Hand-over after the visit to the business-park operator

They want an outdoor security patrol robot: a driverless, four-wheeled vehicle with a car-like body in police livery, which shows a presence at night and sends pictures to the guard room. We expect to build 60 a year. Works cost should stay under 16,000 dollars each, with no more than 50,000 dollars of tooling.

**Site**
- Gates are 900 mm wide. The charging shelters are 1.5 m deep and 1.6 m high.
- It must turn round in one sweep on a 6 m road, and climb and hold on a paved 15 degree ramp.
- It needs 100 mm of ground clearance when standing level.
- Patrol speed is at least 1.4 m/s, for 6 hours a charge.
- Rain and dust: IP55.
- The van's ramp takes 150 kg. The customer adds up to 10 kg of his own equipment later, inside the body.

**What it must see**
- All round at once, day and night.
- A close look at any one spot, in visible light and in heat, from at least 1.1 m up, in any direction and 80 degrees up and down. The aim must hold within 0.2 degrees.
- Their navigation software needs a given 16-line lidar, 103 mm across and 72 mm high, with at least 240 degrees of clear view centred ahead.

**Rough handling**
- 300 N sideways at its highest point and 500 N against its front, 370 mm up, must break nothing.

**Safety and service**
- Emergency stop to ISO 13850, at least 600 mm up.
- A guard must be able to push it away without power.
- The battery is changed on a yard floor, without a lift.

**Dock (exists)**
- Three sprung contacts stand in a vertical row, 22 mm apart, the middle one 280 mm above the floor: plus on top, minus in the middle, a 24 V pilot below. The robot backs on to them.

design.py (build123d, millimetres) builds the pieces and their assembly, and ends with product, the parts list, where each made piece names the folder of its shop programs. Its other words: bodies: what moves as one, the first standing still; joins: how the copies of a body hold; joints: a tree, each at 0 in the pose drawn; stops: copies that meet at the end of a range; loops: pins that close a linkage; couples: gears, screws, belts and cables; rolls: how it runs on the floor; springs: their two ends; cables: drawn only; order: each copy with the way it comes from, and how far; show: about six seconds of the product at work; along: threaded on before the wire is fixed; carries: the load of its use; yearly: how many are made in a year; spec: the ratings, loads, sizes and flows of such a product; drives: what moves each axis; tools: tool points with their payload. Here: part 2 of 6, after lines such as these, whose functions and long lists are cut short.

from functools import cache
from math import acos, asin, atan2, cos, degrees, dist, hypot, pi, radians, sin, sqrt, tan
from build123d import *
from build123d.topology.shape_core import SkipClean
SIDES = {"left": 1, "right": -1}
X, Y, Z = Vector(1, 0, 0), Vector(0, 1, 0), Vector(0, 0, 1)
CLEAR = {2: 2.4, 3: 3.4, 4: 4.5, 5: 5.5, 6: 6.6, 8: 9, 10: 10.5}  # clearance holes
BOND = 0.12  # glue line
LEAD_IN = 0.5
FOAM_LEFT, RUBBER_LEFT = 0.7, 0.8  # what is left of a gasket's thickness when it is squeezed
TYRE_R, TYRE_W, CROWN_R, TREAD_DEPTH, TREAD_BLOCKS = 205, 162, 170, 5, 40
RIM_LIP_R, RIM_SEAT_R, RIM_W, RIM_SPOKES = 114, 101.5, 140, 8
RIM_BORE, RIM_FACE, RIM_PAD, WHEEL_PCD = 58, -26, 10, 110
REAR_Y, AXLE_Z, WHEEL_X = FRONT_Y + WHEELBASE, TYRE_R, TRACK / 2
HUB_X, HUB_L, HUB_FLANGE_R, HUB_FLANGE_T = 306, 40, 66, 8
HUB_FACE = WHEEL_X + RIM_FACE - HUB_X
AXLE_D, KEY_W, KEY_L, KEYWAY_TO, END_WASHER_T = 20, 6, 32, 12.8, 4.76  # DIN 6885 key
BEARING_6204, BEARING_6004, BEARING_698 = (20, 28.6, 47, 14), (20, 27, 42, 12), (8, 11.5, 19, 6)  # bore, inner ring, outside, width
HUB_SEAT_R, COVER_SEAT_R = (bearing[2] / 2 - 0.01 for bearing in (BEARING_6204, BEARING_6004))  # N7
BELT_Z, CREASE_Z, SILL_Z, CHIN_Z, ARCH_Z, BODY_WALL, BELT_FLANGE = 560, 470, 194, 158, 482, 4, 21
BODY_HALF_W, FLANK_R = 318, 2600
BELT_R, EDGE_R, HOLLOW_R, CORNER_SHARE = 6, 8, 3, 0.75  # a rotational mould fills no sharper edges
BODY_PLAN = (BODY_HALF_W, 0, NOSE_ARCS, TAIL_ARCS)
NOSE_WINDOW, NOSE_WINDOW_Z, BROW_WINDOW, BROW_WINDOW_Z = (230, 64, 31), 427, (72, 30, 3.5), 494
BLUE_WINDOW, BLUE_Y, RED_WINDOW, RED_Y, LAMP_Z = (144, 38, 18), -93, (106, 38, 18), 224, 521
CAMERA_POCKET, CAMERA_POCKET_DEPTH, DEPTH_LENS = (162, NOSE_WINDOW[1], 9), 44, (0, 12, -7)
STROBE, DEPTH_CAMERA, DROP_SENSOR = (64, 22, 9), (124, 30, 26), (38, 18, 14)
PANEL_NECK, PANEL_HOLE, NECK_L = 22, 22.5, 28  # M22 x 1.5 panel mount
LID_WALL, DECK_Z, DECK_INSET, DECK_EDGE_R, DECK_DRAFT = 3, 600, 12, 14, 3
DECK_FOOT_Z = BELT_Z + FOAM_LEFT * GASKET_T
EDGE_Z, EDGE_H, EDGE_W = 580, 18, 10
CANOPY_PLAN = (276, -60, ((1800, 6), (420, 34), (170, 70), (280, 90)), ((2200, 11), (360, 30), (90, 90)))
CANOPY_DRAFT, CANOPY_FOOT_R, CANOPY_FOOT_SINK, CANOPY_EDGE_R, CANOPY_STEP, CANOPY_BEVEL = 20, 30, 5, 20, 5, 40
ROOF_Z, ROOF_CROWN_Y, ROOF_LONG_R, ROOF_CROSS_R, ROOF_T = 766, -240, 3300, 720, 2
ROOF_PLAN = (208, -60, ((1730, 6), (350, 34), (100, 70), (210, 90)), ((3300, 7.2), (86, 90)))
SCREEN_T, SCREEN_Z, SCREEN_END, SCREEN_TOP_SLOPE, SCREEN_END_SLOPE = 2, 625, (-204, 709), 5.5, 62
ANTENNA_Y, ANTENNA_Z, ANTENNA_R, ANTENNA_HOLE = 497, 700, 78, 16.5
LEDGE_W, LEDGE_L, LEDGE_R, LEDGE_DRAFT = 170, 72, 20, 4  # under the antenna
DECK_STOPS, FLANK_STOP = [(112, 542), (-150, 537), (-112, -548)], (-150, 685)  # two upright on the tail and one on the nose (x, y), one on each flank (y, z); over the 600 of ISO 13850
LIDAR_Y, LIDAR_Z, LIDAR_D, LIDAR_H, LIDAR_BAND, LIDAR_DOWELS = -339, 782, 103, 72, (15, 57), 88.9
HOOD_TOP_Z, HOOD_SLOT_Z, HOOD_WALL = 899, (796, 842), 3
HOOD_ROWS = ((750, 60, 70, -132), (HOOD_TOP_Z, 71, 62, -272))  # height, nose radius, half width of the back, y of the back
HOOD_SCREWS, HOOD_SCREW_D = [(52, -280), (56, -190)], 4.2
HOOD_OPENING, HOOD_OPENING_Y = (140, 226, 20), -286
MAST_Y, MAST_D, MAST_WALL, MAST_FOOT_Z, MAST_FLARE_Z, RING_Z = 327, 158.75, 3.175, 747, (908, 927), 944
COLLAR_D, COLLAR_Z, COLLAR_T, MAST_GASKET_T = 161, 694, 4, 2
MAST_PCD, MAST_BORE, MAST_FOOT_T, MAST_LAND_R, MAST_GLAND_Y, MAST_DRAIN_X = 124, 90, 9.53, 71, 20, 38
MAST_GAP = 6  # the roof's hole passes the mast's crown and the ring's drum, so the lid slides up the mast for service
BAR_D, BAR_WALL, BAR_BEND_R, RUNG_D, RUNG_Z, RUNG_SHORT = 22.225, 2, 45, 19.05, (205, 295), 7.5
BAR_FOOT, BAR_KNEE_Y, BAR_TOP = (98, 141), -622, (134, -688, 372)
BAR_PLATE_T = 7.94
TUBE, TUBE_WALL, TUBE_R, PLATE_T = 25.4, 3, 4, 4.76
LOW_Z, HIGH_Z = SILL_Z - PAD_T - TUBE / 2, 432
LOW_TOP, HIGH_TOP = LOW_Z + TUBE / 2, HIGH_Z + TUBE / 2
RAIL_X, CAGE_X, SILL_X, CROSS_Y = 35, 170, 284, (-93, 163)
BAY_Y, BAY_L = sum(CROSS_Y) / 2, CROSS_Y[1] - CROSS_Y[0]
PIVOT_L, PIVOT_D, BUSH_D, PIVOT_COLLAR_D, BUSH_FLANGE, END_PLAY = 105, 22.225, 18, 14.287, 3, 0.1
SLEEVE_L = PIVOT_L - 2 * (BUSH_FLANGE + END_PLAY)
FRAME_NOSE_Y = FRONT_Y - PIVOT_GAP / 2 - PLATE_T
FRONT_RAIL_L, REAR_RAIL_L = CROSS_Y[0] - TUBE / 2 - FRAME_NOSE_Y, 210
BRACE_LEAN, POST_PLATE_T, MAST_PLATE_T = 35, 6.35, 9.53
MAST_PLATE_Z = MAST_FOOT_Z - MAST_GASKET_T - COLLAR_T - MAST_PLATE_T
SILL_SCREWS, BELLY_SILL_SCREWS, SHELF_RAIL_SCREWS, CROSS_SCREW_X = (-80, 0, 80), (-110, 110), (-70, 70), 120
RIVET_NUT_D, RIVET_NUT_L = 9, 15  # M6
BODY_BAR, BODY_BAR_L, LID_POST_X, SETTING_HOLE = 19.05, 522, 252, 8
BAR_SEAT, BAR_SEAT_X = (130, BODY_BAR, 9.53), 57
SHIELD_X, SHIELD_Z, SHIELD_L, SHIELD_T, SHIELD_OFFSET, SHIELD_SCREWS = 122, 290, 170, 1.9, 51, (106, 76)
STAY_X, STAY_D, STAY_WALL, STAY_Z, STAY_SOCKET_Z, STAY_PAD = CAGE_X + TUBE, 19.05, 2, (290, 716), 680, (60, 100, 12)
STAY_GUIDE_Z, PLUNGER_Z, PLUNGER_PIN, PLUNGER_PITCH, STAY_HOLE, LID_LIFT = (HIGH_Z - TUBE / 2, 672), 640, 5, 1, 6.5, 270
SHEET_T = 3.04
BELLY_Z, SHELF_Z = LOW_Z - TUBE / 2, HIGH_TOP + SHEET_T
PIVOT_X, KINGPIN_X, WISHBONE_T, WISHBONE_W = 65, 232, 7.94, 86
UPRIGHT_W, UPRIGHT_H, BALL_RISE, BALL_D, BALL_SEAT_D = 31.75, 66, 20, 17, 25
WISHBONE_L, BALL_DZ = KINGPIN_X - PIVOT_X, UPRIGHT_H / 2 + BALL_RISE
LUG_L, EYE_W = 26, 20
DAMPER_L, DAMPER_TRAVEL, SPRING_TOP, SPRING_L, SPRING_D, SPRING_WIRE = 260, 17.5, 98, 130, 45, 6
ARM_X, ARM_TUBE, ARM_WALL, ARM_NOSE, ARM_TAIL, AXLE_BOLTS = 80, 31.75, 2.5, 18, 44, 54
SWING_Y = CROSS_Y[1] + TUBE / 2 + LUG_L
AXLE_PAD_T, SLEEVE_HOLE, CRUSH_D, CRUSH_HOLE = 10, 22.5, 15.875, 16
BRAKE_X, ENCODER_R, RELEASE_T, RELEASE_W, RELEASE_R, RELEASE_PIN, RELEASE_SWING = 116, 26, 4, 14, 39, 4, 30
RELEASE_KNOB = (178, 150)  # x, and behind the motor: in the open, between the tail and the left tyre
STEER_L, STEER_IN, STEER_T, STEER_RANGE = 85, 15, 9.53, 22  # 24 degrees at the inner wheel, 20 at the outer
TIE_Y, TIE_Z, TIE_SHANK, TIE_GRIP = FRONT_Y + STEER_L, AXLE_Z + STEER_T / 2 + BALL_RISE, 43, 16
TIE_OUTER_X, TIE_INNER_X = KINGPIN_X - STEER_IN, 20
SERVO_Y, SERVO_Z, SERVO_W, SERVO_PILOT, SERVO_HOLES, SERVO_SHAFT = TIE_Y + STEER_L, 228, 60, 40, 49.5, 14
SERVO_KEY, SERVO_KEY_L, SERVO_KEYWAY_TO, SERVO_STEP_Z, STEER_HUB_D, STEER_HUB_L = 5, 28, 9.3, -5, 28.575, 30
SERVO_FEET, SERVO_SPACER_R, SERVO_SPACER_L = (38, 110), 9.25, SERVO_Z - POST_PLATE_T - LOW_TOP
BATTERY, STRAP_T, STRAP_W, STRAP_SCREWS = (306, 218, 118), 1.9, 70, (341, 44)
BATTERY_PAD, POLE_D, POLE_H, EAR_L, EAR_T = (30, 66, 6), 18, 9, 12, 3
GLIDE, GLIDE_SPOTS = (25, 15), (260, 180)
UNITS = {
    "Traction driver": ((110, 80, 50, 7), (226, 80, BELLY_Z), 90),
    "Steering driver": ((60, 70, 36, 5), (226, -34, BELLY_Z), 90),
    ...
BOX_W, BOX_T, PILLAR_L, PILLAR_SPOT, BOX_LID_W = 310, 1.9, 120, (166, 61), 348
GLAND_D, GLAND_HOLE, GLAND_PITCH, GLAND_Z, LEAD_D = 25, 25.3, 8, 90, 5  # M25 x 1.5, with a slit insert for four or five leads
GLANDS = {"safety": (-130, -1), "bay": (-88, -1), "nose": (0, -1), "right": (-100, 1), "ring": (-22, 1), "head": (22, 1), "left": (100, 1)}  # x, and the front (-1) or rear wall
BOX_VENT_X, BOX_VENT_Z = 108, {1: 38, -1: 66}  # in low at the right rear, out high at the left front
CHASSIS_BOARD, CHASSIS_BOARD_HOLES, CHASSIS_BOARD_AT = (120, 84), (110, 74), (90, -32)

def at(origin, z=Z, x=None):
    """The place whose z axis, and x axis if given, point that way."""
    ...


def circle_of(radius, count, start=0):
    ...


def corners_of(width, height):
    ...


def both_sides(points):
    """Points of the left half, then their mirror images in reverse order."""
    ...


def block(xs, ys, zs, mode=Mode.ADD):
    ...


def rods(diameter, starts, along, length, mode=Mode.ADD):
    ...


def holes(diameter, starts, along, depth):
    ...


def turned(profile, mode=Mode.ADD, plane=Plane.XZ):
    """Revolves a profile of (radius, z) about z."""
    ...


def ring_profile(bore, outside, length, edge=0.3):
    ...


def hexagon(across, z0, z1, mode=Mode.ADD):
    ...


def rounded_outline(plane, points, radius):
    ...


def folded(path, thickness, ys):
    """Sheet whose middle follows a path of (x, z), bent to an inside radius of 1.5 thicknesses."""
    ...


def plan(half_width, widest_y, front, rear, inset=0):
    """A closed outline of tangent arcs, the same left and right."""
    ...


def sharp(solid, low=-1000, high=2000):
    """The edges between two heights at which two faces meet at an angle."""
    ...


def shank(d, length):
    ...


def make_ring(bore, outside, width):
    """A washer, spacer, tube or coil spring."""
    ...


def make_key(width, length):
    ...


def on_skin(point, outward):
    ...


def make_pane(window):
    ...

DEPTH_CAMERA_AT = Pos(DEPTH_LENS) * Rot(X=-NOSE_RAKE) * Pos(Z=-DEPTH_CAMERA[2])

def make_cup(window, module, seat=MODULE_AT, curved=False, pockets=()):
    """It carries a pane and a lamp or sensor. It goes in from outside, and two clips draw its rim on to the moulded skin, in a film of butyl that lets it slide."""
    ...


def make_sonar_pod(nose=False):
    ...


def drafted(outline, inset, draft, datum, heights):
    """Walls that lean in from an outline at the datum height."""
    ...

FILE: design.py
def deck_form(inset, foot):
    with BuildPart() as part:
        drafted(BODY_PLAN, DECK_INSET + inset, DECK_DRAFT, EDGE_Z, (foot, DECK_Z - inset))
        fillet(part.edges().group_by(Axis.Z)[-1], DECK_EDGE_R - inset)
    return part.part


def deck_opening():
    return Pos(Z=DECK_Z) * plan(*CANOPY_PLAN, 10)


def make_deck():
    with BuildPart() as part:
        add(deck_form(0, DECK_FOOT_Z))
        add(deck_form(LID_WALL, BELT_Z), mode=Mode.SUBTRACT)
        extrude(deck_opening(), LID_WALL + 1, both=True, mode=Mode.SUBTRACT)
        holes(PANEL_HOLE, [spot.position for spot in DECK_STOP_AT], -Z, LID_WALL)
    return part.part


def edge_section():
    """The D section of the deck edge; x points outward from the deck's skirt."""
    r, lean = EDGE_H / 2, EDGE_H / 2 * tan(radians(DECK_DRAFT))
    with BuildSketch() as section:
        with BuildLine():
            Polyline((EDGE_W - r, r), (-lean, r), (lean, -r), (EDGE_W - r, -r))
            ThreePointArc((EDGE_W - r, -r), (EDGE_W, 0), (EDGE_W - r, r))
        make_face()
    return section.sketch


def make_deck_edge():
    """A soft rubbing strip that is stuck on all round the deck, and moves with it."""
    path = (Pos(Z=EDGE_Z) * plan(*BODY_PLAN, DECK_INSET - BOND)).wire()
    with BuildPart() as part:
        sweep(Plane((BODY_HALF_W - DECK_INSET + BOND, 0, EDGE_Z), X, -Y) * edge_section(), path)
    return part.part


def roof_dome(rise=0):
    """All that lies under the roof, which is curved both ways."""
    with BuildPart() as dome, Locations(at((0, ROOF_CROWN_Y, ROOF_Z - ROOF_LONG_R), X, -Z)):
        Torus(ROOF_LONG_R - ROOF_CROSS_R, ROOF_CROSS_R + rise)
    return dome.part


def on_roof(x, y, rise=0):
    """The place on the roof over x, y, with z square to it."""
    across = asin(x / (ROOF_CROSS_R + rise))
    reach = ROOF_LONG_R - ROOF_CROSS_R + (ROOF_CROSS_R + rise) * cos(across)
    along = asin((y - ROOF_CROWN_Y) / reach)
    return at((x, y, ROOF_Z - ROOF_LONG_R + reach * cos(along)), (sin(across), cos(across) * sin(along), cos(across) * cos(along)))


@cache
def cabin_form(outline, inset):
    """The cabin, flaring into a plate just under the deck."""
    with BuildPart() as part:
        drafted(outline, inset / cos(radians(CANOPY_DRAFT)), CANOPY_DRAFT, DECK_Z, (BELT_Z, ROOF_Z + 10))
        add(roof_dome(-inset), mode=Mode.INTERSECT)
        fillet(sharp(part.part, BELT_Z + 1), CANOPY_EDGE_R - inset)
        extrude(Pos(Z=DECK_Z - CANOPY_FOOT_SINK - inset) * plan(*CANOPY_PLAN, -70), 50, dir=-Z)
        fillet(part.faces().filter_by(Plane.XY).sort_by(Axis.Z)[1].inner_wires()[0].edges(), CANOPY_FOOT_R + inset)
    return part.part


SCREEN_CUTS = [Plane((0, *SCREEN_END), X, (0, sin(radians(a)), cos(radians(a)))) for a in (SCREEN_TOP_SLOPE, 180 - SCREEN_END_SLOPE)]
FLANK_PLAN = (CANOPY_PLAN[0] + CANOPY_STEP, *CANOPY_PLAN[1:])
DECK_STOP_AT = [Pos(x, y, DECK_Z) for x, y in DECK_STOPS]


def on_cabin_flank(side, y, z):
    """The place on the cabin's stepped-out flank, ahead of its widest point."""
    half_width, widest_y, ((radius, _), *_), _ = FLANK_PLAN
    lean = radians(CANOPY_DRAFT)
    reach = radius - (z - DECK_Z) * tan(lean)
    a = asin((y - widest_y) / reach)
    return on_skin((side * (half_width - radius + reach * cos(a)), y, z), (side * cos(a), sin(a), tan(lean)))


FLANK_STOP_AT = [on_cabin_flank(s, *FLANK_STOP) for s in SIDES.values()]


def screen_end(z):
    """The point on the cabin's left flank, just behind the windscreen."""
    half_width, widest_y, ((radius, _), *_), _ = CANOPY_PLAN
    y = SCREEN_END[0] + 3 - (SCREEN_END[1] - z) / tan(radians(SCREEN_END_SLOPE))
    return Vector(half_width - radius + sqrt((radius - (z - DECK_Z) * tan(radians(CANOPY_DRAFT))) ** 2 - (y - widest_y) ** 2), y, z)


def behind_step(inset):
    """All that lies behind the two bevels by which the flanks step out."""
    low, high = screen_end(SCREEN_Z), screen_end(SCREEN_END[1])
    with BuildPart() as part:
        block((0, 500), (low.Y - 45, 800), (0, 1000))
        split(bisect_by=Plane(low, z_dir=(high - low).cross(Y.rotate(Axis.Z, -CANOPY_BEVEL))).offset(inset))
        mirror(about=Plane.YZ)
    return part.part


@cache
def canopy_form(inset=0):
    """The cabin with the antenna's ledge; its flanks step out behind the windscreen."""
    plate, rear, mitre = DECK_Z - CANOPY_FOOT_SINK - inset, behind_step(inset), inset * tan(radians(45 - LEDGE_DRAFT / 2))
    with BuildPart() as front:
        add(cabin_form(CANOPY_PLAN, inset))
        add(rear, mode=Mode.SUBTRACT)
    with BuildPart() as part:
        add(cabin_form(FLANK_PLAN, inset))
        with BuildPart():
            with BuildSketch(Plane.XY.offset(ANTENNA_Z - inset)), Locations((0, ANTENNA_Y)):
                RectangleRounded(LEDGE_W - 2 * mitre, LEDGE_L - 2 * mitre, LEDGE_R - mitre)
            extrude(amount=ANTENNA_Z - BELT_Z, dir=-Z, taper=-LEDGE_DRAFT)
            fillet(edges().group_by(Axis.Z)[-1], 8 - inset)
        fillet([e for e in sharp(part.part, plate - 1) if abs((e @ 0.5).X) < LEDGE_W / 2 + 10 and abs((e @ 0.5).Y - ANTENNA_Y) < LEDGE_L / 2 + 10], HOLLOW_R + inset)
        add(rear, mode=Mode.INTERSECT)
        add(front.part)
    return part.part


def canopy_openings():
    with BuildSketch() as sketch:
        with Locations((0, HOOD_OPENING_Y)):
            RectangleRounded(*HOOD_OPENING)
        with Locations((0, MAST_Y)):
            Circle(COLLAR_D / 2 + MAST_GAP + 4)
    return sketch.sketch


def make_canopy():
    """Its crown is open only under the lidar's hood and round the mast, and the roof panel is bonded on to the rest: together they are 5 mm thick."""
    with BuildPart() as part:
        add(canopy_form())
        split(bisect_by=Plane.XY.offset(DECK_Z))
        add(canopy_form(LID_WALL), mode=Mode.SUBTRACT)
        extrude(Pos(Z=DECK_Z) * canopy_openings(), 200, dir=Z, mode=Mode.SUBTRACT)
        for spot in FLANK_STOP_AT:
            holes(PANEL_HOLE, [(spot * Pos(Z=1)).position], -spot.z_axis.direction, LID_WALL + 2)
        holes(ANTENNA_HOLE, [(0, ANTENNA_Y, ANTENNA_Z)], -Z, LID_WALL + 1)
    return part.part


# Two stays, level with the lid's centre of mass, run in guides on the frame. They lead it straight up, clear of lidar and mast, until a plunger drops into each

STAY_ROD = [(STAY_D / 2 - STAY_WALL, STAY_Z[0]), *((STAY_D / 2, z, 1) for z in STAY_Z), (STAY_D / 2 - STAY_WALL, STAY_Z[1])]
STAY_GUIDE_L, STAY_GUIDE_MIDDLE = STAY_GUIDE_Z[1] - STAY_GUIDE_Z[0], sum(STAY_GUIDE_Z) / 2


def make_lid_stay():
    with BuildPart() as part:
        turned(STAY_ROD)
        holes(STAY_HOLE, [(0, 0, PLUNGER_Z - LID_LIFT)], -X, STAY_D)
    return part.part


def make_stay_guide():
    with BuildPart() as part:
        box_tube(STAY_GUIDE_L)
        holes(10, [(PLUNGER_Z - STAY_GUIDE_MIDDLE, 0)], Z, TUBE)
    return part.part


def make_left_stay_socket():
    """Its pad is bonded under the canopy's crown, in a jig that holds both stays parallel."""
    with BuildPart() as part:
        with BuildSketch(Plane.XY.offset(STAY_SOCKET_Z)), Locations((STAY_X - 12, 0)):
            RectangleRounded(*STAY_PAD)
        extrude(amount=ROOF_Z - STAY_SOCKET_Z)
        add(roof_dome(-LID_WALL - 8), mode=Mode.SUBTRACT)
        rods(STAY_D + 11, [(STAY_X, 0, STAY_SOCKET_Z)], Z, ROOF_Z - STAY_SOCKET_Z)
        add(roof_dome(-LID_WALL - BOND), mode=Mode.INTERSECT)
        with Locations(at((STAY_X, 0, STAY_SOCKET_Z), -Z)):
            CounterSinkHole(STAY_D / 2 + BOND, STAY_D / 2 + 1, STAY_Z[1] - STAY_SOCKET_Z, 90)
    return part.part


def make_right_stay_socket():
    with BuildPart() as part:
        mirror(make_left_stay_socket(), Plane.YZ)
    return part.part


def make_plunger():
    """Its shoulder seats at z = 0. While the lid is shut, its sprung pin rides on the stay."""
    with BuildPart() as part:
        turned([*shank(PLUNGER_PIN, (TUBE - STAY_D) / 2), (PLUNGER_PIN / 2, -TUBE_WALL + 0.5), (3, -TUBE_WALL + 0.5), (3, -TUBE_WALL), (5, -TUBE_WALL), (5, 20), (10.5, 24), (10.5, 30, 2), (0, 30)])
        hexagon(14, 0, 6)
    return part.part


def screen_form(rise, heights):
    with BuildPart() as part:
        drafted(CANOPY_PLAN, -rise / cos(radians(CANOPY_DRAFT)), CANOPY_DRAFT, DECK_Z, heights)
    return part.part


def make_windscreen():
    with BuildPart() as part:
        add(screen_form(BOND + SCREEN_T, (SCREEN_Z, ROOF_Z)))
        add(screen_form(BOND, (DECK_Z, ROOF_Z + 5)), mode=Mode.SUBTRACT)
        for cut in SCREEN_CUTS:
            split(bisect_by=cut, keep=Keep.BOTTOM)
    return part.part


HOOD_SCREW_AT = [on_roof(x, y, BOND) for x, y in both_sides(HOOD_SCREWS)]


def roof_openings():
    with BuildSketch() as sketch:
        with Locations((0, LIDAR_Y)):
            Circle(LIDAR_D / 2 + 3)
            Rectangle(30, 90, align=(Align.CENTER, Align.MIN))
        fillet(sketch.vertices().filter_by_position(Axis.X, -20, 20), 6)
        with Locations((0, MAST_Y)):
            Circle(COLLAR_D / 2 + MAST_GAP)
    return sketch.sketch


def make_roof_panel():
    with BuildPart() as part:
        add(roof_dome(BOND + ROOF_T))
        extrude(Pos(Z=DECK_Z) * plan(*ROOF_PLAN), 200, dir=Z, mode=Mode.INTERSECT)
        add(roof_dome(BOND), mode=Mode.SUBTRACT)
        extrude(Pos(Z=DECK_Z) * roof_openings(), 200, dir=Z, mode=Mode.SUBTRACT)
        with Locations(*HOOD_SCREW_AT):
            Cylinder(CLEAR[4] / 2, 4 * ROOF_T, mode=Mode.SUBTRACT)
        # The rear corners end in a level land, on which the panel is held for routing
        split(bisect_by=Plane.XY.offset(round(part.part.bounding_box().min.Z + 0.9 * ROOF_T, 1)))
    return part.part


def hood_form(inset):
    with BuildPart() as part:
        for z, nose, half, back in HOOD_ROWS:
            r, w, y = nose - inset, half - inset, back - 1.4 * inset
            turn = atan2(y - LIDAR_Y, w) - acos(r / hypot(w, y - LIDAR_Y))
            left, right = both_sides([(r * cos(turn), LIDAR_Y + r * sin(turn))])
            with BuildSketch(Plane.XY.offset(z)):
                with BuildLine():
                    ThreePointArc(right, (0, LIDAR_Y - r), left)
                    FilletPolyline(left, (w, y), (-w, y), right, radius=12 - inset)
                make_face()
        loft(ruled=True)
        if inset:
            split(bisect_by=Plane.XY.offset(HOOD_TOP_Z - inset), keep=Keep.BOTTOM)
        else:
            fillet(part.faces().sort_by(Axis.Z)[-1].edges(), HOOD_WALL)
        # The slot through which the lidar looks; both lie level
        with BuildPart(mode=Mode.SUBTRACT) as slot:
            with BuildSketch(Plane.XY.offset(HOOD_SLOT_Z[0] - inset)):
                Polygon(both_sides([(90, LIDAR_Y - 90), (90, LIDAR_Y + 100 + inset), (42, LIDAR_Y + 58 + inset)]), align=None)
                fillet([v for v in vertices() if abs(v.X) < LIDAR_D / 2], 30 - inset)
            extrude(amount=HOOD_SLOT_Z[1] - HOOD_SLOT_Z[0] + 2 * inset, dir=Z)
            fillet([e for e in slot.edges().filter_by(Plane.XY) if e.center().Y > LIDAR_Y + LIDAR_D / 2], HOOD_WALL + inset)
        if not inset:
            fillet(sharp(part.part, HOOD_SLOT_Z[0] - 1, HOOD_SLOT_Z[1] + 1), 2)
    return part.part


def make_lidar_hood():
    with BuildPart() as part:
        add(hood_form(0))
        add(hood_form(HOOD_WALL), mode=Mode.SUBTRACT)
        with Locations(*HOOD_SCREW_AT):
            Cylinder(9.5, 36)
            Cylinder(0.4 * HOOD_SCREW_D, 40, mode=Mode.SUBTRACT)
        holes(LIDAR_D + 4, [(0, LIDAR_Y, LIDAR_Z)], Z, LIDAR_H)
        add(roof_dome(BOND + ROOF_T), mode=Mode.SUBTRACT)
    return part.part


def make_lidar():
    """Base, core and cap of the 16-line lidar; 1/4-20 thread and two dowel holes below."""
    r, (low, high) = LIDAR_D / 2, LIDAR_BAND
    with BuildPart() as part:
        turned([(0, 0), (r, 0, 1), (r, low), (r - 4, low), (r - 4, high), (r, high), (r, LIDAR_H, 3), (0, LIDAR_H)])
        holes(6.35, [(0, 0, 0)], Z, 8)
        holes(4.1, circle_of(LIDAR_DOWELS / 2, 2, 90), Z, 5)
    return part.part


def make_antenna():
    with BuildPart() as part:
        with BuildSketch(Plane.XZ):
            with BuildLine():
                Polyline((0, 38), (0, -14), (8, -14), (8, 0), (28, 0), (ANTENNA_R - 6, 10), (ANTENNA_R, 15))
                ThreePointArc((ANTENNA_R, 15), (44, 32), (0, 38))
            make_face()
            fillet(vertices().sort_by(Axis.X)[-1], 5)
        revolve()
    return part.part


# ---------------------------------------------------------------- Windows and sensor pods, one piece for each size


def make_nose_cup():
    return make_cup(NOSE_WINDOW, DEPTH_CAMERA, DEPTH_CAMERA_AT, pockets=[(CAMERA_POCKET, CAMERA_POCKET_DEPTH)])


def make_brow_cup():
    return make_cup(BROW_WINDOW, DROP_SENSOR)


def make_blue_lamp_cup():
    return make_cup(BLUE_WINDOW, STROBE, curved=True)


def make_red_lamp_cup():
    return make_cup(RED_WINDOW, STROBE, curved=True)


def make_nose_pane():
    return make_pane(NOSE_WINDOW)


def make_brow_pane():
    return make_pane(BROW_WINDOW)


def make_blue_lens():
    return make_pane(BLUE_WINDOW)


def make_red_lens():
    return make_pane(RED_WINDOW)


def make_nose_sonar_pod():
    return make_sonar_pod(nose=True)


def make_flat_sonar_pod():
    return make_sonar_pod()


# ---------------------------------------------------------------- Wheels, with z along the axle and pointing outward


def tyre_body(relief, arc):
    """The tyre over its tread blocks or, with a relief, at the bottom of its grooves."""
    half, lip, shoulder = TYRE_W / 2, RIM_W / 2 - 5, radians(21)
    crown = (TYRE_R - CROWN_R + (CROWN_R - relief) * cos(shoulder), (CROWN_R - relief) * sin(shoulder))
    with BuildPart() as part:
        with BuildSketch(Plane.XZ):
            with BuildLine():
                ThreePointArc(crown, (TYRE_R - relief, 0), (crown[0], -crown[1]))
                for s in SIDES.values():
                    wall = (TYRE_R - 40, s * (half - 1 - 0.3 * relief))
                    TangentArc((crown[0], s * crown[1]), wall, tangent=(-sin(shoulder), s * cos(shoulder)))
                    ThreePointArc(wall, (TYRE_R - 60, s * (half - 1.5)), (RIM_LIP_R + 1, s * (lip + 3)))
                    Polyline((RIM_LIP_R + 1, s * (lip + 3)), (RIM_LIP_R + 1, s * lip), (RIM_SEAT_R, s * lip), (RIM_SEAT_R, s * (lip - 12)), (RIM_LIP_R, s * (lip - 7)))
                    ThreePointArc((RIM_LIP_R, s * (lip - 7)), (TYRE_R - 52, s * (half - 6)), (TYRE_R - 19, s * 52))
                ThreePointArc((TYRE_R - 19, 52), (TYRE_R - 11, 0), (TYRE_R - 19, -52))
            make_face()
        revolve(revolution_arc=arc)
    return part.part


def make_tyre():
    # Seven staggered rows of Z-shaped blocks; one pitch is built, then repeated all round
    pitch = 360 / TREAD_BLOCKS
    with BuildPart() as sector:
        for row in range(-3, 4):
            outer = abs(row) == 3
            lean, w, half = radians(row * 7.3), 14 if outer else 8.3, pi * TYRE_R / TREAD_BLOCKS - (3.2 if outer else 2.4)
            tread = Plane((TYRE_R - CROWN_R * (1 - cos(lean)), 0, CROWN_R * sin(lean)), Y, (cos(lean), 0, sin(lean)))
            with BuildSketch(*(Rot(Z=k * pitch) * tread.location for k in ((0.5,) if row % 2 else (0, 1)))), Locations((0, (w - 8.3) * row / 3)):
                Polygon((-half, -w), (half - 3, -w), (half - 3, 1), (half, 4), (half, w), (3 - half, w), (3 - half, -1), (-half, -4), align=None)
            extrude(amount=22 if outer else TREAD_DEPTH + 3, both=True)
        add(tyre_body(0, pitch), mode=Mode.INTERSECT)
        add(tyre_body(TREAD_DEPTH, pitch))
    ends = [face for face in sector.faces().filter_by(GeomType.PLANE) if abs(face.normal_at().dot(face.center())) < 0.001]
    skin = Shell([face for face in sector.faces() if face not in ends])
    with BuildPart() as part:
        add(Solid(Shell([face for k in range(TREAD_BLOCKS) for face in (Rot(Z=k * pitch) * skin).faces()])), clean=False)
    return part.part


def make_rim():
    half, seat, lip, pad, boss = RIM_W / 2, RIM_SEAT_R, RIM_LIP_R, RIM_FACE + RIM_PAD, RIM_BORE / 2 + 7
    well = seat - 12
    with BuildSketch(Plane.XZ) as spoke:
        with BuildLine():
            Polyline((well - 2, 38), (well - 2, 16), (66, pad - 4), (boss - 2, pad - 4), (boss - 2, 4))
            ThreePointArc((boss - 2, 4), (58, 26), (well - 2, 38))
        make_face()
    with BuildPart() as part:
        turned([(lip, half, 1), (lip, half - 5), (seat, half - 5), (seat, 46), (well, 34), (well, -10), (seat, -24), (seat, 5 - half), (lip, 5 - half), (lip, -half, 1),
                (seat - 4, -half, 2), (seat - 4, -26), (well - 4, -12), (well - 4, 38), (seat - 9, 40), (seat - 5, 50), (seat - 3, half, 1.5)])
        turned([(RIM_BORE / 2, RIM_FACE, 1), (68, RIM_FACE), (68, pad), (boss, pad), (boss, 6, 1), (RIM_BORE / 2, 6, 1)])
        extrude([(Rot(Z=360 * (k + 0.5) / RIM_SPOKES) * spoke.sketch).face() for k in range(RIM_SPOKES)], 2.5, both=True)
        with BuildSketch(Plane.XY.offset(30)):
            Circle(well - 1)
            Circle(well - 17, mode=Mode.SUBTRACT)
            with PolarLocations(well - 22, RIM_SPOKES):
                RectangleRounded(30, 50, 13, mode=Mode.SUBTRACT)
        extrude(amount=7)
        with BuildSketch(Plane.XY.offset(half)):
            for k in range(RIM_SPOKES):
                SlotArc(Edge.make_circle(lip - 7, start_angle=360 * k / RIM_SPOKES - 13, end_angle=360 * k / RIM_SPOKES + 13), 6)
            with PolarLocations(lip - 7, RIM_SPOKES, 180 / RIM_SPOKES):
                Circle(3.2)
        extrude(amount=-2, mode=Mode.SUBTRACT)
        holes(CLEAR[10], [(x, y, pad) for x, y in circle_of(WHEEL_PCD / 2, 4)], -Z, RIM_PAD)
        # The tyre valve, with its cap on
        with Locations(Rot(Z=360 / RIM_SPOKES) * at((well - 3, 0, 16), (-1, 0, 1))):
            Cylinder(4, 30, align=(Align.CENTER, Align.CENTER, Align.MIN))
    return part.part


STUD_SEAT_D, HUB_R = 12, RIM_BORE / 2 - 0.1
HUB_FLANGE = [(HUB_FLANGE_R, HUB_FACE - HUB_FLANGE_T, 1), (HUB_FLANGE_R, HUB_FACE, 1), (HUB_R, HUB_FACE)]
FRONT_HUB = [(HUB_R, 0, 1), (HUB_R, HUB_FACE - HUB_FLANGE_T), *HUB_FLANGE, (HUB_R, HUB_L, 1), (HUB_SEAT_R, HUB_L, LEAD_IN), (HUB_SEAT_R, HUB_L - BEARING_6204[3]),
             (20.5, HUB_L - BEARING_6204[3]), (20.5, BEARING_6204[3]), (HUB_SEAT_R, BEARING_6204[3]), (HUB_SEAT_R, 0, LEAD_IN)]
REAR_HUB = [(20, 0, 1), (20, HUB_FACE - HUB_FLANGE_T), *HUB_FLANGE, (HUB_R, HUB_FACE + RIM_PAD, 1), (20, HUB_FACE + RIM_PAD), (20, HUB_L, 1), (AXLE_D / 2, HUB_L, 1), (AXLE_D / 2, 0, 1)]
HUB_SPACER = ring_profile(AXLE_D + 0.2, 26, HUB_L - 2 * BEARING_6204[3])


def make_front_hub():
    with BuildPart() as part:
        turned(FRONT_HUB)
        holes(STUD_SEAT_D, circle_of(WHEEL_PCD / 2, 4), Z, HUB_L)
    return part.part


def make_rear_hub():
    with BuildPart() as part:
        turned(REAR_HUB)
        holes(STUD_SEAT_D, circle_of(WHEEL_PCD / 2, 4), Z, HUB_L)
        block((0, KEYWAY_TO), (-KEY_W / 2, KEY_W / 2), (0, HUB_L), Mode.SUBTRACT)
    return part.part


def make_hub_spacer():
    with BuildPart() as part:
        turned(HUB_SPACER)
    return part.part


def make_end_washer():
    with BuildPart() as part:
        rods(34, [(0, 0, 0)], Z, END_WASHER_T)
        holes(CLEAR[8], [(0, 0, 0)], Z, END_WASHER_T)
    return part.part


def make_wheel_stud():
    knurl = STUD_SEAT_D / 2 + 0.04
    with BuildPart() as part:
        turned([*shank(10, 33), (5, -7), (knurl, -7), (knurl, 0), (8, 0), (8, 3, 1), (0, 3)])
    return part.part


# ---------------------------------------------------------------- Frame; tubes lie along x


def box_tube(length, size=TUBE, wall=TUBE_WALL):
    with BuildSketch(Plane.YZ) as section:
        RectangleRounded(size, size, TUBE_R)
        RectangleRounded(size - 2 * wall, size - 2 * wall, TUBE_R - wall, mode=Mode.SUBTRACT)
    extrude(section.sketch, length / 2, both=True)


FRONT_RAIL_Y = FRAME_NOSE_Y + FRONT_RAIL_L / 2
UPRIGHT_L = HIGH_Z - LOW_Z - TUBE
LIDAR_POST_L, MAST_POST_L = LIDAR_Z - POST_PLATE_T - HIGH_TOP, MAST_PLATE_Z - HIGH_TOP
BAR_BOLTS, DOWEL_SEAT_D = both_sides([(32, 142), (32, 206)]), 3.97


def make_sill_rail():
    with BuildPart() as part:
        box_tube(BAY_L + TUBE)
        holes(RIVET_NUT_D, [(x, 0) for x in SILL_SCREWS], Z, TUBE)
        holes(RIVET_NUT_D, [(x, 0) for x in BELLY_SILL_SCREWS], -Z, TUBE)
    return part.part

def make_lower_cross_tube():
    with BuildPart() as part:
        box_tube(2 * SILL_X - TUBE)
        holes(RIVET_NUT_D, both_sides([(CROSS_SCREW_X, 0)]), -Z, TUBE)
    return part.part


def make_frame_tube(length, rivet_nuts=(), face=Z):
    with BuildPart() as part:
        box_tube(length)
        for x in rivet_nuts:
            holes(RIVET_NUT_D, [(x, 0)], face, TUBE)
    return part.part


def make_upper_cross_tube():
    return make_frame_tube(2 * CAGE_X + TUBE)


def make_cage_post():
    return make_frame_tube(UPRIGHT_L)


def make_cage_rail():
    return make_frame_tube(BAY_L - TUBE, SHELF_RAIL_SCREWS)


def make_upper_nose_rail():
    return make_frame_tube(FRONT_RAIL_L)


def make_tail_rail():
    return make_frame_tube(REAR_RAIL_L)


def make_lidar_post():
    return make_frame_tube(LIDAR_POST_L)


def make_mast_post():
    return make_frame_tube(MAST_POST_L)


def make_bar_seat():
    """Welded across two posts."""
    with BuildPart() as part:
        Box(*BAR_SEAT, align=(Align.CENTER, Align.CENTER, Align.MAX))
        holes(6, both_sides([(BAR_SEAT_X, 0)]), -Z, BAR_SEAT[2])
    return part.part


def make_lower_nose_rail():
    return make_frame_tube(FRONT_RAIL_L, [SERVO_Y + y - FRONT_RAIL_Y for y in SERVO_FEET])


def make_body_bar():
    """Screwed from above on to its seat, it carries the body by its arches, and the lid."""
    with BuildPart() as part:
        Box(BODY_BAR_L, BODY_BAR, BODY_BAR)
        holes(SETTING_HOLE, both_sides([(x, 0, -BODY_BAR / 2) for x in (BAR_SEAT_X, LID_POST_X)]), Z, BODY_BAR)
        for diameter, depth in ((5, 11), (4.2, 14)):
            holes(diameter, both_sides([(x, 0, -BODY_BAR / 2) for x in SHIELD_SCREWS]), Z, depth)
    return part.part


SHIELD = [(SHIELD_SCREWS[1] - 10, -SHIELD_T / 2), (SHIELD_X, -SHIELD_T / 2), (SHIELD_X, SHIELD_Z - ARCH_Z - BODY_WALL)]


def make_splash_shield():
    # Where the steered tyre swings in, the wall of the wheel well is a sheet under the body bar; it fits either side
    with BuildPart() as part:
        folded(SHIELD, SHIELD_T, (-SHIELD_L / 2, SHIELD_L / 2))
        holes(CLEAR[5], [(x, s * SHIELD_OFFSET) for x in SHIELD_SCREWS for s in SIDES.values()], -Z, SHIELD_T)
    return part.part


def make_tail_brace():
    lean = radians(BRACE_LEAN)
    with BuildPart() as part:
        box_tube(2 * UPRIGHT_L)
        for s in SIDES.values():
            split(bisect_by=Plane((s * UPRIGHT_L / 2 / cos(lean), 0, 0), z_dir=(-s * cos(lean), 0, -s * sin(lean))))
    return part.part


def make_bulkhead():
    low, high = AXLE_Z - BALL_DZ, AXLE_Z + BALL_DZ
    with BuildPart() as part:
        with BuildSketch():
            add(rounded_outline(Plane.XY, both_sides([(PIVOT_X + 17, low - 24), (PIVOT_X + 17, high + 14), (56, high + 70), (56, HIGH_TOP + 8)]), 8))
            with Locations(*both_sides([(RAIL_X, LOW_Z), (RAIL_X, HIGH_Z)])):
                RectangleRounded(TUBE + 0.3, TUBE + 0.3, TUBE_R, mode=Mode.SUBTRACT)
            with Locations((0, 316)):
                RectangleRounded(64, 164, 20, mode=Mode.SUBTRACT)
        extrude(amount=PLATE_T)
        holes(CLEAR[10], both_sides([(PIVOT_X, low), (PIVOT_X, high)]), Z, PLATE_T)
        holes(CLEAR[8], BAR_BOLTS, Z, PLATE_T)
    return part.part


def make_lug():
    """Its foot lies at -x."""
    with BuildPart() as part:
        with BuildSketch():
            Circle(TUBE / 2)
            Rectangle(LUG_L, TUBE, align=(Align.MAX, Align.CENTER))
            Circle(CLEAR[10] / 2, mode=Mode.SUBTRACT)
        extrude(amount=PLATE_T)
    return part.part


def make_lidar_plate():
    with BuildPart() as part:
        rods(LIDAR_D + 1, [(0, 0, 0)], Z, POST_PLATE_T)
        holes(7, [(0, 0, 0)], Z, POST_PLATE_T)
        holes(DOWEL_SEAT_D, circle_of(LIDAR_DOWELS / 2, 2, 90), Z, POST_PLATE_T)
    return part.part


def make_mast_plate():
    with BuildPart() as part:
        rods(COLLAR_D - 2 * COLLAR_T - 1, [(0, 0, 0)], Z, MAST_PLATE_T)
        holes(GLAND_HOLE, circle_of(MAST_GLAND_Y, 2, 90), Z, MAST_PLATE_T)
        holes(8, circle_of(MAST_PCD / 2, 6) + circle_of(MAST_DRAIN_X, 2), Z, MAST_PLATE_T)
    return part.part


BAR_PATH = both_sides([(BAR_FOOT[0], FRAME_NOSE_Y - BAR_PLATE_T, BAR_FOOT[1]), (BAR_FOOT[0], BAR_KNEE_Y, BAR_FOOT[1]), BAR_TOP])
BAR_LEG = (Vector(BAR_TOP) - Vector(BAR_PATH[1])).normalized()
BAR_UP = Vector(0, BAR_LEG.Y, BAR_LEG.Z).normalized()
RUNG_ENDS = [Vector(BAR_PATH[1]) + BAR_LEG * ((z - BAR_FOOT[1]) / BAR_LEG.Z) for z in RUNG_Z]


def make_bull_bar():
    with BuildPart() as part:
        with BuildLine():
            FilletPolyline(BAR_PATH, radius=BAR_BEND_R)
        with BuildSketch(Plane(BAR_PATH[0], z_dir=-Y)):
            Circle(BAR_D / 2)
            Circle(BAR_D / 2 - BAR_WALL, mode=Mode.SUBTRACT)
        sweep()
    return part.part


def make_rung(end):
    """Notched at both ends to the legs, which lean outward along z."""
    with BuildPart() as part:
        rods(RUNG_D, [(RUNG_SHORT - end.X, 0, 0)], X, 2 * (end.X - RUNG_SHORT))
        holes(RUNG_D - 2 * BAR_WALL, [(-end.X, 0, 0)], X, 2 * end.X)
        with Locations(*(at((s * end.X, 0, 0), (s * BAR_LEG.X, 0, BAR_LEG.dot(BAR_UP))) for s in SIDES.values())):
            Cylinder(BAR_D / 2 + 0.1, 4 * RUNG_D, mode=Mode.SUBTRACT)
    return part.part


def make_lower_rung():
    return make_rung(RUNG_ENDS[0])


def make_upper_rung():
    return make_rung(RUNG_ENDS[1])


def make_bar_plate():
    x, z = BAR_FOOT
    with BuildPart() as part:
        extrude(rounded_outline(Plane.XY, both_sides([(x + 15, z - 15), (x + 15, z + 14), (x - 6, z + 14), (x - 14, z + 36), (44, z + 80)]), 4), BAR_PLATE_T, dir=Z)
        holes(CLEAR[8], BAR_BOLTS, Z, BAR_PLATE_T)
        holes(19, both_sides([(PIVOT_X, AXLE_Z - BALL_DZ)]), Z, BAR_PLATE_T)
    return part.part


# ---------------------------------------------------------------- Suspension, steering and drive

PIVOT_SLEEVE = [(BUSH_D / 2, 0), (PIVOT_D / 2, 0, LEAD_IN), (PIVOT_D / 2, SLEEVE_L, LEAD_IN), (BUSH_D / 2, SLEEVE_L)]
PIVOT_COLLAR = [(5.1, 0), (PIVOT_COLLAR_D / 2, 0, 0.3), (PIVOT_COLLAR_D / 2, PIVOT_L, 0.3), (5.1, PIVOT_L)]
PIVOT_BUSH = [(7.2, -BUSH_FLANGE, 0.3), (11, -BUSH_FLANGE, 0.3), (11, 0), (BUSH_D / 2 + 0.03, 0), (BUSH_D / 2 + 0.03, 18, LEAD_IN), (7.2, 18, 0.3)]
STUB_SEAT = HUB_X - KINGPIN_X
STUB_AXLE = [(0, 3 - UPRIGHT_W / 2), (9.95, 3 - UPRIGHT_W / 2, 1), (9.95, UPRIGHT_W / 2), (13.5, UPRIGHT_W / 2), (13.5, STUB_SEAT, LEAD_IN), (AXLE_D / 2, STUB_SEAT),
             (AXLE_D / 2, STUB_SEAT + HUB_L - 0.5, 1), (0, STUB_SEAT + HUB_L - 0.5)]
TIE_ROD_L = TIE_OUTER_X - TIE_INNER_X - 2 * (TIE_SHANK - TIE_GRIP)
TIE_BAR, TIE_END, TIE_THREAD, TIE_RELIEF_D, TIE_FLATS, STUD_L = 11.112, 29, 25, 7.7, (9, 12.7), 15  # flats: across, long
TIE_ROD = [(0, 0), (5, 0, 1), (5, TIE_END), (TIE_BAR / 2, TIE_END), (TIE_BAR / 2, TIE_ROD_L - TIE_END), (5, TIE_ROD_L - TIE_END), (5, TIE_ROD_L, 1), (0, TIE_ROD_L)]


def make_pivot_sleeve():
    with BuildPart() as part:
        turned(PIVOT_SLEEVE)
    return part.part


def make_pivot_collar():
    with BuildPart() as part:
        turned(PIVOT_COLLAR)
    return part.part


def make_pivot_bush():
    with BuildPart() as part:
        turned(PIVOT_BUSH)
    return part.part


def make_wishbone(window_x, window):
    """The pivot is the y axis; the ball joint is pressed into the far end."""
    half = WISHBONE_W / 2
    with BuildPart() as part:
        with BuildSketch():
            with BuildLine():
                nose = CenterArc((WISHBONE_L, 0), 21, -75, 150)
                Polyline(nose @ 1, (85, half), (PIVOT_D / 2, half), (PIVOT_D / 2, -half), (85, -half), nose @ 0)
            make_face()
            with Locations((window_x, 0)):
                RectangleRounded(*window, mode=Mode.SUBTRACT)
        extrude(amount=WISHBONE_T / 2, both=True)
        holes(BALL_SEAT_D, [(WISHBONE_L, 0, -WISHBONE_T / 2)], Z, WISHBONE_T)
    return part.part


def make_upper_wishbone():
    return make_wishbone(60, (74, 56, 24))


def make_lower_wishbone():
    return make_wishbone(40, (30, 40, 12))


def make_upright():
    with BuildPart() as part:
        Box(UPRIGHT_W, UPRIGHT_W, UPRIGHT_H)
        holes(AXLE_D, [(-UPRIGHT_W / 2, 0, 0)], X, UPRIGHT_W)
        holes(10, [(0, 0, -UPRIGHT_H / 2)], Z, UPRIGHT_H)
    return part.part


def make_stub_axle():
    with BuildPart() as part:
        turned(STUB_AXLE)
        holes(8, [(0, 0, STUB_AXLE[-1][1])], -Z, 19)
        holes(6.8, [(0, 0, STUB_AXLE[-1][1])], -Z, 23)
    return part.part


def make_knuckle_arm():
    root = UPRIGHT_W / 2
    with BuildPart() as part:
        with BuildSketch():
            with BuildLine():
                eye = CenterArc((-STEER_IN, STEER_L), 13, 25, 180)
                Polyline(eye @ 1, (2 - root, root), (root - 2, root), eye @ 0)
            make_face()
        extrude(amount=STEER_T / 2, both=True)
        holes(10, [(-STEER_IN, STEER_L, -STEER_T / 2)], Z, STEER_T)
    return part.part


def make_steering_arm():
    """At full lock its cross-bar meets a servo spacer, well before the linkage goes over centre."""
    spacer = Vector(RAIL_X, SERVO_FEET[0]).rotate(Axis.Z, -STEER_RANGE)
    with BuildPart() as part:
        with BuildSketch():
            SlotCenterToCenter(2 * round(spacer.X + 3), 2 * (spacer.Y - SERVO_SPACER_R))
            Circle(STEER_HUB_D / 2 + 9)
            add(rounded_outline(Plane.XY, both_sides([(TIE_INNER_X + 16, -STEER_L - 13), (14, 12)]), 12))
        extrude(amount=STEER_T / 2, both=True)
        holes(10, both_sides([(TIE_INNER_X, -STEER_L, -STEER_T / 2)]), Z, STEER_T)
        holes(STEER_HUB_D + 0.2, [(0, 0, -STEER_T / 2)], Z, STEER_T)
    return part.part


def make_steering_hub():
    with BuildPart() as part:
        add(make_ring(SERVO_SHAFT, STEER_HUB_D, STEER_HUB_L))
        block((0, SERVO_KEYWAY_TO), (-SERVO_KEY / 2, SERVO_KEY / 2), (0, STEER_HUB_L), Mode.SUBTRACT)
    return part.part


def make_ball_stud():
    """The moving half of a ball joint or tie rod end: the ball at the origin, the M10 stud toward -z."""
    with BuildPart() as part:
        Sphere(BALL_D / 2)
        turned([*shank(10, BALL_RISE + STUD_L), (5, -BALL_RISE), (4.5, 0), (0, 0)])
        hexagon(14, -BALL_RISE, 6 - BALL_RISE)
    return part.part


def ball_seat():
    Sphere(BALL_D / 2 + 0.04, mode=Mode.SUBTRACT)
    turned([(0, -3), (7.4, -3), (10.5, -9), (0, -9)], Mode.SUBTRACT)


def make_ball_socket():
    r = BALL_SEAT_D / 2 + 0.04  # over the knurl
    with BuildPart() as part:
        turned([(0, -7), (r, -7, 1), (r, WISHBONE_T / 2), (r + 3, WISHBONE_T / 2), (r + 3, 7), (r - 3, 12), (0, 12)])
        ball_seat()
    return part.part


def make_rod_end():
    with BuildPart() as part:
        turned([(0, -7), (12.5, -7, 1), (12.5, 11, 3), (0, 11)])
        rods(15, [(0, 0, 0)], X, TIE_SHANK)
        ball_seat()
        holes(10, [(TIE_SHANK, 0, 0)], -X, TIE_GRIP + 6)
    return part.part


def make_tie_rod():
    """A turnbuckle: the thread at z = 0 is right-handed, the far one left-handed. A twelfth of a turn sets the toe by 0.17 degrees."""
    across, length = TIE_FLATS
    with BuildPart() as part:
        turned(TIE_ROD)
        for z in (TIE_THREAD, TIE_ROD_L - TIE_END):
            add(Pos(Z=z) * make_ring(TIE_RELIEF_D, 2 * TIE_BAR, TIE_END - TIE_THREAD), mode=Mode.SUBTRACT)
        for s in SIDES.values():
            block((s * across / 2, s * TIE_BAR), (-TIE_BAR, TIE_BAR), ((TIE_ROD_L - length) / 2, (TIE_ROD_L + length) / 2), Mode.SUBTRACT)
    return part.part


def damper_eye(z):
    rods(23, [(0, -EYE_W / 2, z)], Y, EYE_W)
    holes(10.1, [(0, -EYE_W / 2, z)], Y, EYE_W)


def make_damper_body():
    """The top eye at the origin, the rod toward -z, the gas reservoir toward +x."""
    with BuildPart() as part:
        turned([(0, 0), (8, 0), (8, -22), (15, -22, 2), (15, 8 - SPRING_TOP), (23, 8 - SPRING_TOP, 1), (23, -SPRING_TOP), (15.5, -SPRING_TOP), (15.5, -185, 2), (0, -185)])
        rods(18, [(0, 0, -46)], X, 42)
        rods(34, [(42, 0, -34)], -Z, 24)
        damper_eye(0)
        holes(24.1, [(0, 0, DAMPER_TRAVEL - 140)], -Z, 2 * DAMPER_TRAVEL + 12)
        holes(10.1, [(0, 0, -150)], -Z, 40)
    return part.part


def make_damper_reservoir():
    with BuildPart() as part:
        turned([(0, 0), (16.5, 0), (16.5, -62, 4), (0, -62)])
    return part.part


def make_damper_rod():
    seat = -SPRING_TOP - SPRING_L
    with BuildPart() as part:
        turned([(0, -140), (12, -140), (12, -152), (5, -152), (5, seat - 4), (15, seat - 4), (15, seat - 6), (8, seat - 10), (8, -DAMPER_L), (0, -DAMPER_L)])
        damper_eye(-DAMPER_L)
    return part.part


def make_spring_seat():
    with BuildPart() as part:
        turned(ring_profile(10.1, SPRING_D + 1, 4))
        block((0, SPRING_D), (-5.05, 5.05), (0, 4), Mode.SUBTRACT)
    return part.part


def make_damper_spring():
    return make_ring(SPRING_D - 2 * SPRING_WIRE, SPRING_D, SPRING_L)


SERVO_SPACER = [(CLEAR[6] / 2, 0), (SERVO_SPACER_R, 0, 0.3), (SERVO_SPACER_R, SERVO_SPACER_L, 0.3), (CLEAR[6] / 2, SERVO_SPACER_L)]
SERVO_SCREWS = both_sides([(RAIL_X, y) for y in SERVO_FEET])


def make_servo_plate():
    with BuildPart() as part:
        extrude(rounded_outline(Plane.XY, both_sides([(RAIL_X + 12, y) for y in (-36, SERVO_FEET[1] + 12)]), 8), POST_PLATE_T, dir=Z)
        holes(SERVO_PILOT + 0.3, [(0, 0)], Z, POST_PLATE_T)
        holes(CLEAR[5], corners_of(SERVO_HOLES, SERVO_HOLES), Z, POST_PLATE_T)
        holes(7, SERVO_SCREWS, Z, POST_PLATE_T)
    return part.part


def make_servo_spacer():
    with BuildPart() as part:
        turned(SERVO_SPACER)
    return part.part


def make_steering_servo():
    """Planetary gearbox, motor and absolute encoder, standing on their flange."""
    with BuildPart() as part:
        for z, height in ((0, 12), (70, 72)):
            with BuildSketch(Plane.XY.offset(z)):
                RectangleRounded(SERVO_W, SERVO_W, 5)
            extrude(amount=height)
        turned([(0, -3), (SERVO_PILOT / 2, -3, LEAD_IN), (SERVO_PILOT / 2, 1), (29, 1), (29, 100), (26, 100), (26, 166, 3), (0, 166)])
        rods(14, [(0, 0, 122)], Y, 42)
        holes(5, corners_of(SERVO_HOLES, SERVO_HOLES), Z, 12)
        holes(20.1, [(0, 0, -3)], Z, 33.1)
    return part.part


SERVO_KEY_AT = Pos(SERVO_SHAFT / 2 - 3, 0, SERVO_STEP_Z - SERVO_KEY_L / 2 - 0.3)


def make_servo_shaft():
    end = SERVO_STEP_Z - STEER_HUB_L + 1
    with BuildPart() as part:
        turned([(0, end), (SERVO_SHAFT / 2, end, LEAD_IN), (SERVO_SHAFT / 2, SERVO_STEP_Z), (10, SERVO_STEP_Z), (10, 30), (0, 30)])
        add(SERVO_KEY_AT * make_key(SERVO_KEY, SERVO_KEY_L), mode=Mode.SUBTRACT)
        holes(5, [(0, 0, end)], Z, 14)
    return part.part


ARM_L = REAR_Y - SWING_Y + ARM_NOSE + ARM_TAIL
AXLE_PAD_Z = LOW_Z + ARM_TUBE / 2 - AXLE_Z
TRACTION_MOTOR_Z, AXLE_TUBE_END = 122, HUB_X - 6


def make_trailing_arm():
    with BuildPart() as part:
        box_tube(ARM_L, ARM_TUBE, ARM_WALL)
        holes(SLEEVE_HOLE, [(ARM_NOSE - ARM_L / 2, -ARM_TUBE / 2, 0)], Y, ARM_TUBE)
        holes(CRUSH_HOLE, [(ARM_L / 2 - ARM_TAIL + s * AXLE_BOLTS / 2, 0, -ARM_TUBE / 2) for s in SIDES.values()], Z, ARM_TUBE)
    return part.part


def make_crush_sleeve():
    return make_ring(CLEAR[10], CRUSH_D, ARM_TUBE)


def make_transaxle():
    """Differential, gear case, axle tubes and pads, with the finned motor, its brake and its encoder above them."""
    with BuildPart() as part:
        half = [(64, 24, 6), (40, 44), (15.5, 52), (15.5, 215), (26, 225), (26, AXLE_TUBE_END, 2), (12.55, AXLE_TUBE_END), (12.55, 29.9), (0, 29.9)]
        with BuildPart(mode=Mode.PRIVATE) as axle:
            turned([*half, *((p[0], -p[1], *p[2:]) for p in reversed(half))])
        with BuildPart(mode=Mode.PRIVATE) as motor:
            fins = [p for z in range(4, 84, 10) for p in ((48, z), (53, z), (53, z + 4), (48, z + 4))]
            turned([(0, -16), (54, -16), (54, -4), (48, -4), *fins, (48, 90), (42, 90), (42, BRAKE_X, LEAD_IN), (ENCODER_R, BRAKE_X), (ENCODER_R, BRAKE_X + RELEASE_T + 0.2),
                    (ENCODER_R + 3, BRAKE_X + RELEASE_T + 0.2), (ENCODER_R + 3, 134, 3), (0, 134)])
        add(at((0, 0, 0), X) * axle.part)
        add(at((0, 0, TRACTION_MOTOR_Z), X) * motor.part)
        with BuildSketch(Plane.YZ.offset(-50)):
            SlotCenterPoint((0, TRACTION_MOTOR_Z / 2), (0, TRACTION_MOTOR_Z), 112)
        extrude(amount=36)
        block((20, 70), (-18, 18), (TRACTION_MOTOR_Z, TRACTION_MOTOR_Z + 64))
        beside = degrees(asin((RELEASE_W + RELEASE_PIN) / 2 / RELEASE_R))
        rods(RELEASE_PIN, [(BRAKE_X, y, TRACTION_MOTOR_Z + z) for angle in (beside, -RELEASE_SWING - beside) for y, z in circle_of(RELEASE_R, 1, angle)], X, RELEASE_T)
        for s in SIDES.values():
            block((s * ARM_X - 15, s * ARM_X + 15), (-39, 39), (AXLE_PAD_Z, AXLE_PAD_Z + AXLE_PAD_T))
            holes(25.1, [(s * 29.9, 0, 0)], X * s, 100)
        holes(CLEAR[10], [(x, y, AXLE_PAD_Z) for x, y in corners_of(2 * ARM_X, AXLE_BOLTS)], Z, AXLE_PAD_T)
    return part.part


def make_brake_lever():
    """The transaxle's freewheel lever, about x. Pushed down into its detent, its cam lifts the brake and its switch bars the drive."""
    face, (out, back) = BRAKE_X + 0.1, RELEASE_KNOB
    with BuildPart() as part:
        with BuildSketch(Plane.YZ.offset(face)):
            Circle(RELEASE_R - RELEASE_PIN)
            SlotCenterPoint((RELEASE_R / 2, 0), (RELEASE_R, 0), RELEASE_W)
            Circle(ENCODER_R + 0.05, mode=Mode.SUBTRACT)
        extrude(amount=RELEASE_T)
        with BuildLine():
            FilletPolyline((face, RELEASE_R), (out, RELEASE_R), (out, back), radius=16)
        with BuildSketch(Plane((face, RELEASE_R, 0), z_dir=X)):
            Circle(4)
        sweep()
        with Locations((out, back)):
            Sphere(14)
    return part.part


def make_half_shaft():
    end = HUB_X + HUB_L - 0.5
    with BuildPart() as part:
        turned([(0, 30), (12.5, 30), (12.5, HUB_X), (AXLE_D / 2 - 0.01, HUB_X), (AXLE_D / 2 - 0.01, end, 1), (0, end)])
        add(Pos(AXLE_D / 2 - 3.5, 0, HUB_X + HUB_L / 2) * make_key(KEY_W, KEY_L), mode=Mode.SUBTRACT)
        holes(8, [(0, 0, end)], -Z, 19)
    return part.part


# ---------------------------------------------------------------- Supply and electronics
# The body is open below, and drains: the units on the belly plate are sealed ones, and all others stand in the box on the shelf.
# Two fans in the tail blow filtered air under the lid, and it leaves below. Two more draw 20 m3/h of it across the box: 70 W warm that by 10 K.

UNIT_AT = {name: Pos(spot) * Rot(Z=turn) for name, (_, spot, turn) in UNITS.items()}
UNIT_EARS = {name: [(UNIT_AT[name] * Pos(s * (size[0] + EAR_L) / 2, 0)).position for s in SIDES.values()] for name, (size, _, _) in UNITS.items()}
BAY_UNITS, SHELF_UNITS = ([name for name in UNITS if UNITS[name][1][2] == z] for z in (BELLY_Z, SHELF_Z))
SHELF_SCREWS = both_sides([(CAGE_X, BAY_Y + y) for y in SHELF_RAIL_SCREWS])
BELLY_SCREWS = both_sides([*((CROSS_SCREW_X, y) for y in CROSS_Y), *((SILL_X, BAY_Y + y) for y in BELLY_SILL_SCREWS)])
PILLARS = [p for x, y in (PILLAR_SPOT, PILLAR_SPOT[::-1]) for p in corners_of(2 * x, 2 * y)]
EQUIPMENT_STUDS = corners_of(200, 200)  # on the box's lid, for the customer's equipment
BOX_WALL = both_sides([((BOX_W + BOX_T) / 2, 0), ((BOX_W + BOX_T) / 2, (BOX_W + BOX_T) / 2)])
GLAND_AT = {name: on_skin((x, way * (BOX_W / 2 + BOX_T), SHELF_Z + GLAND_Z), Y * way) for name, (x, way) in GLANDS.items()}
BOX_VENT_AT = [on_skin((-way * BOX_VENT_X, way * (BOX_W / 2 + BOX_T), SHELF_Z + z), Y * way) for way, z in BOX_VENT_Z.items()]
MAST_GLAND_AT = {name: Pos(0, MAST_Y + way * MAST_GLAND_Y, MAST_PLATE_Z + MAST_PLATE_T) for name, way in (("head", -1), ("ring", 1))}
STRAP_HOLES = [(x, BAY_Y + y) for x, y in corners_of(*STRAP_SCREWS)]
CHASSIS_BOARD_POSTS = [(CHASSIS_BOARD_AT[0] + x, CHASSIS_BOARD_AT[1] + y) for x, y in corners_of(*CHASSIS_BOARD_HOLES)]
STRAP = both_sides([(STRAP_SCREWS[0] / 2 + 9, STRAP_T / 2), (BATTERY[0] / 2 + 0.3 + STRAP_T / 2, STRAP_T / 2), (BATTERY[0] / 2 + 0.3 + STRAP_T / 2, BATTERY[2] + FOAM_LEFT * BATTERY_PAD[2] + STRAP_T / 2)])
GUIDE_W = (BAY_L - TUBE - BATTERY[1]) / 2 - 0.8
BATTERY_POLES, PLUG_H = {"minus": (135, 72), "plus": (-135, -80), "charge": (-135, -57), "data": (135, -80)}, 10
GLIDES = [(x, BAY_Y + y) for x, y in corners_of(*GLIDE_SPOTS)]


def sockets_of(name):
    length, _, height, count = UNITS[name][0]
    return [((k - (count - 1) / 2) * length / count, 0, height) for k in range(count)]


def make_unit(name):
    """A bought unit in its case: two ears, a row of keyed plugs on top, and cooling fins if it is large."""
    length, width, height, _ = UNITS[name][0]
    with BuildPart() as part:
        with BuildSketch():
            RectangleRounded(length, width, 4)
        extrude(amount=height)
        with BuildSketch():
            RectangleRounded(length + 2 * EAR_L, width - 10, 4)
        extrude(amount=EAR_T)
        if width >= 70:
            with Locations(*((0, s * y, height) for y in range(14, width // 2 - 4, 7) for s in SIDES.values())):
                Box(length, 4, 20, mode=Mode.SUBTRACT)
        with Locations(*sockets_of(name)):
            Box(11, 14, 2 * PLUG_H)
            Box(4, 17, PLUG_H)
        holes(CLEAR[4], both_sides([((length + EAR_L) / 2, 0)]), Z, EAR_T)
    return part.part


def make_battery():
    """A flat pack; its leads leave sideways, from booted lugs and an angled plug."""
    with BuildPart() as part:
        Box(*BATTERY, align=(Align.CENTER, Align.CENTER, Align.MIN))
        fillet(part.edges(), 5)
        rods(POLE_D, BATTERY_POLES.values(), Z, BATTERY[2] + POLE_H)
    return part.part


def make_battery_strap():
    with BuildPart() as part:
        folded(STRAP, STRAP_T, (-STRAP_W / 2, STRAP_W / 2))
        holes(6, corners_of(*STRAP_SCREWS), Z, STRAP_T)
    return part.part


def make_battery_pad():
    with BuildPart() as part:
        Box(*BATTERY_PAD, align=(Align.CENTER, Align.CENTER, Align.MAX))
    return part.part


def make_battery_guide():
    with BuildPart() as part:
        Box(200, GUIDE_W, 20, align=(Align.CENTER, Align.CENTER, Align.MIN))
    return part.part


def make_belly_plate():
    with BuildPart() as part:
        with BuildSketch(), Locations((0, BAY_Y)):
            RectangleRounded(2 * SILL_X + TUBE - 2, BAY_L + TUBE - 2, 5)
        extrude(amount=SHEET_T)
        holes(7, BELLY_SCREWS, Z, SHEET_T)
        holes(5, STRAP_HOLES + GLIDES, Z, SHEET_T)
        holes(4, [(p.X, p.Y) for name in BAY_UNITS for p in UNIT_EARS[name]], Z, SHEET_T)
    return part.part


def make_glide():
    across, height = GLIDE
    with BuildPart() as part:
        turned([(0, 0), (across / 2, 0), (across / 2, height, 3), (0, height)])
        holes(5, [(0, 0, 0)], Z, 11)
    return part.part
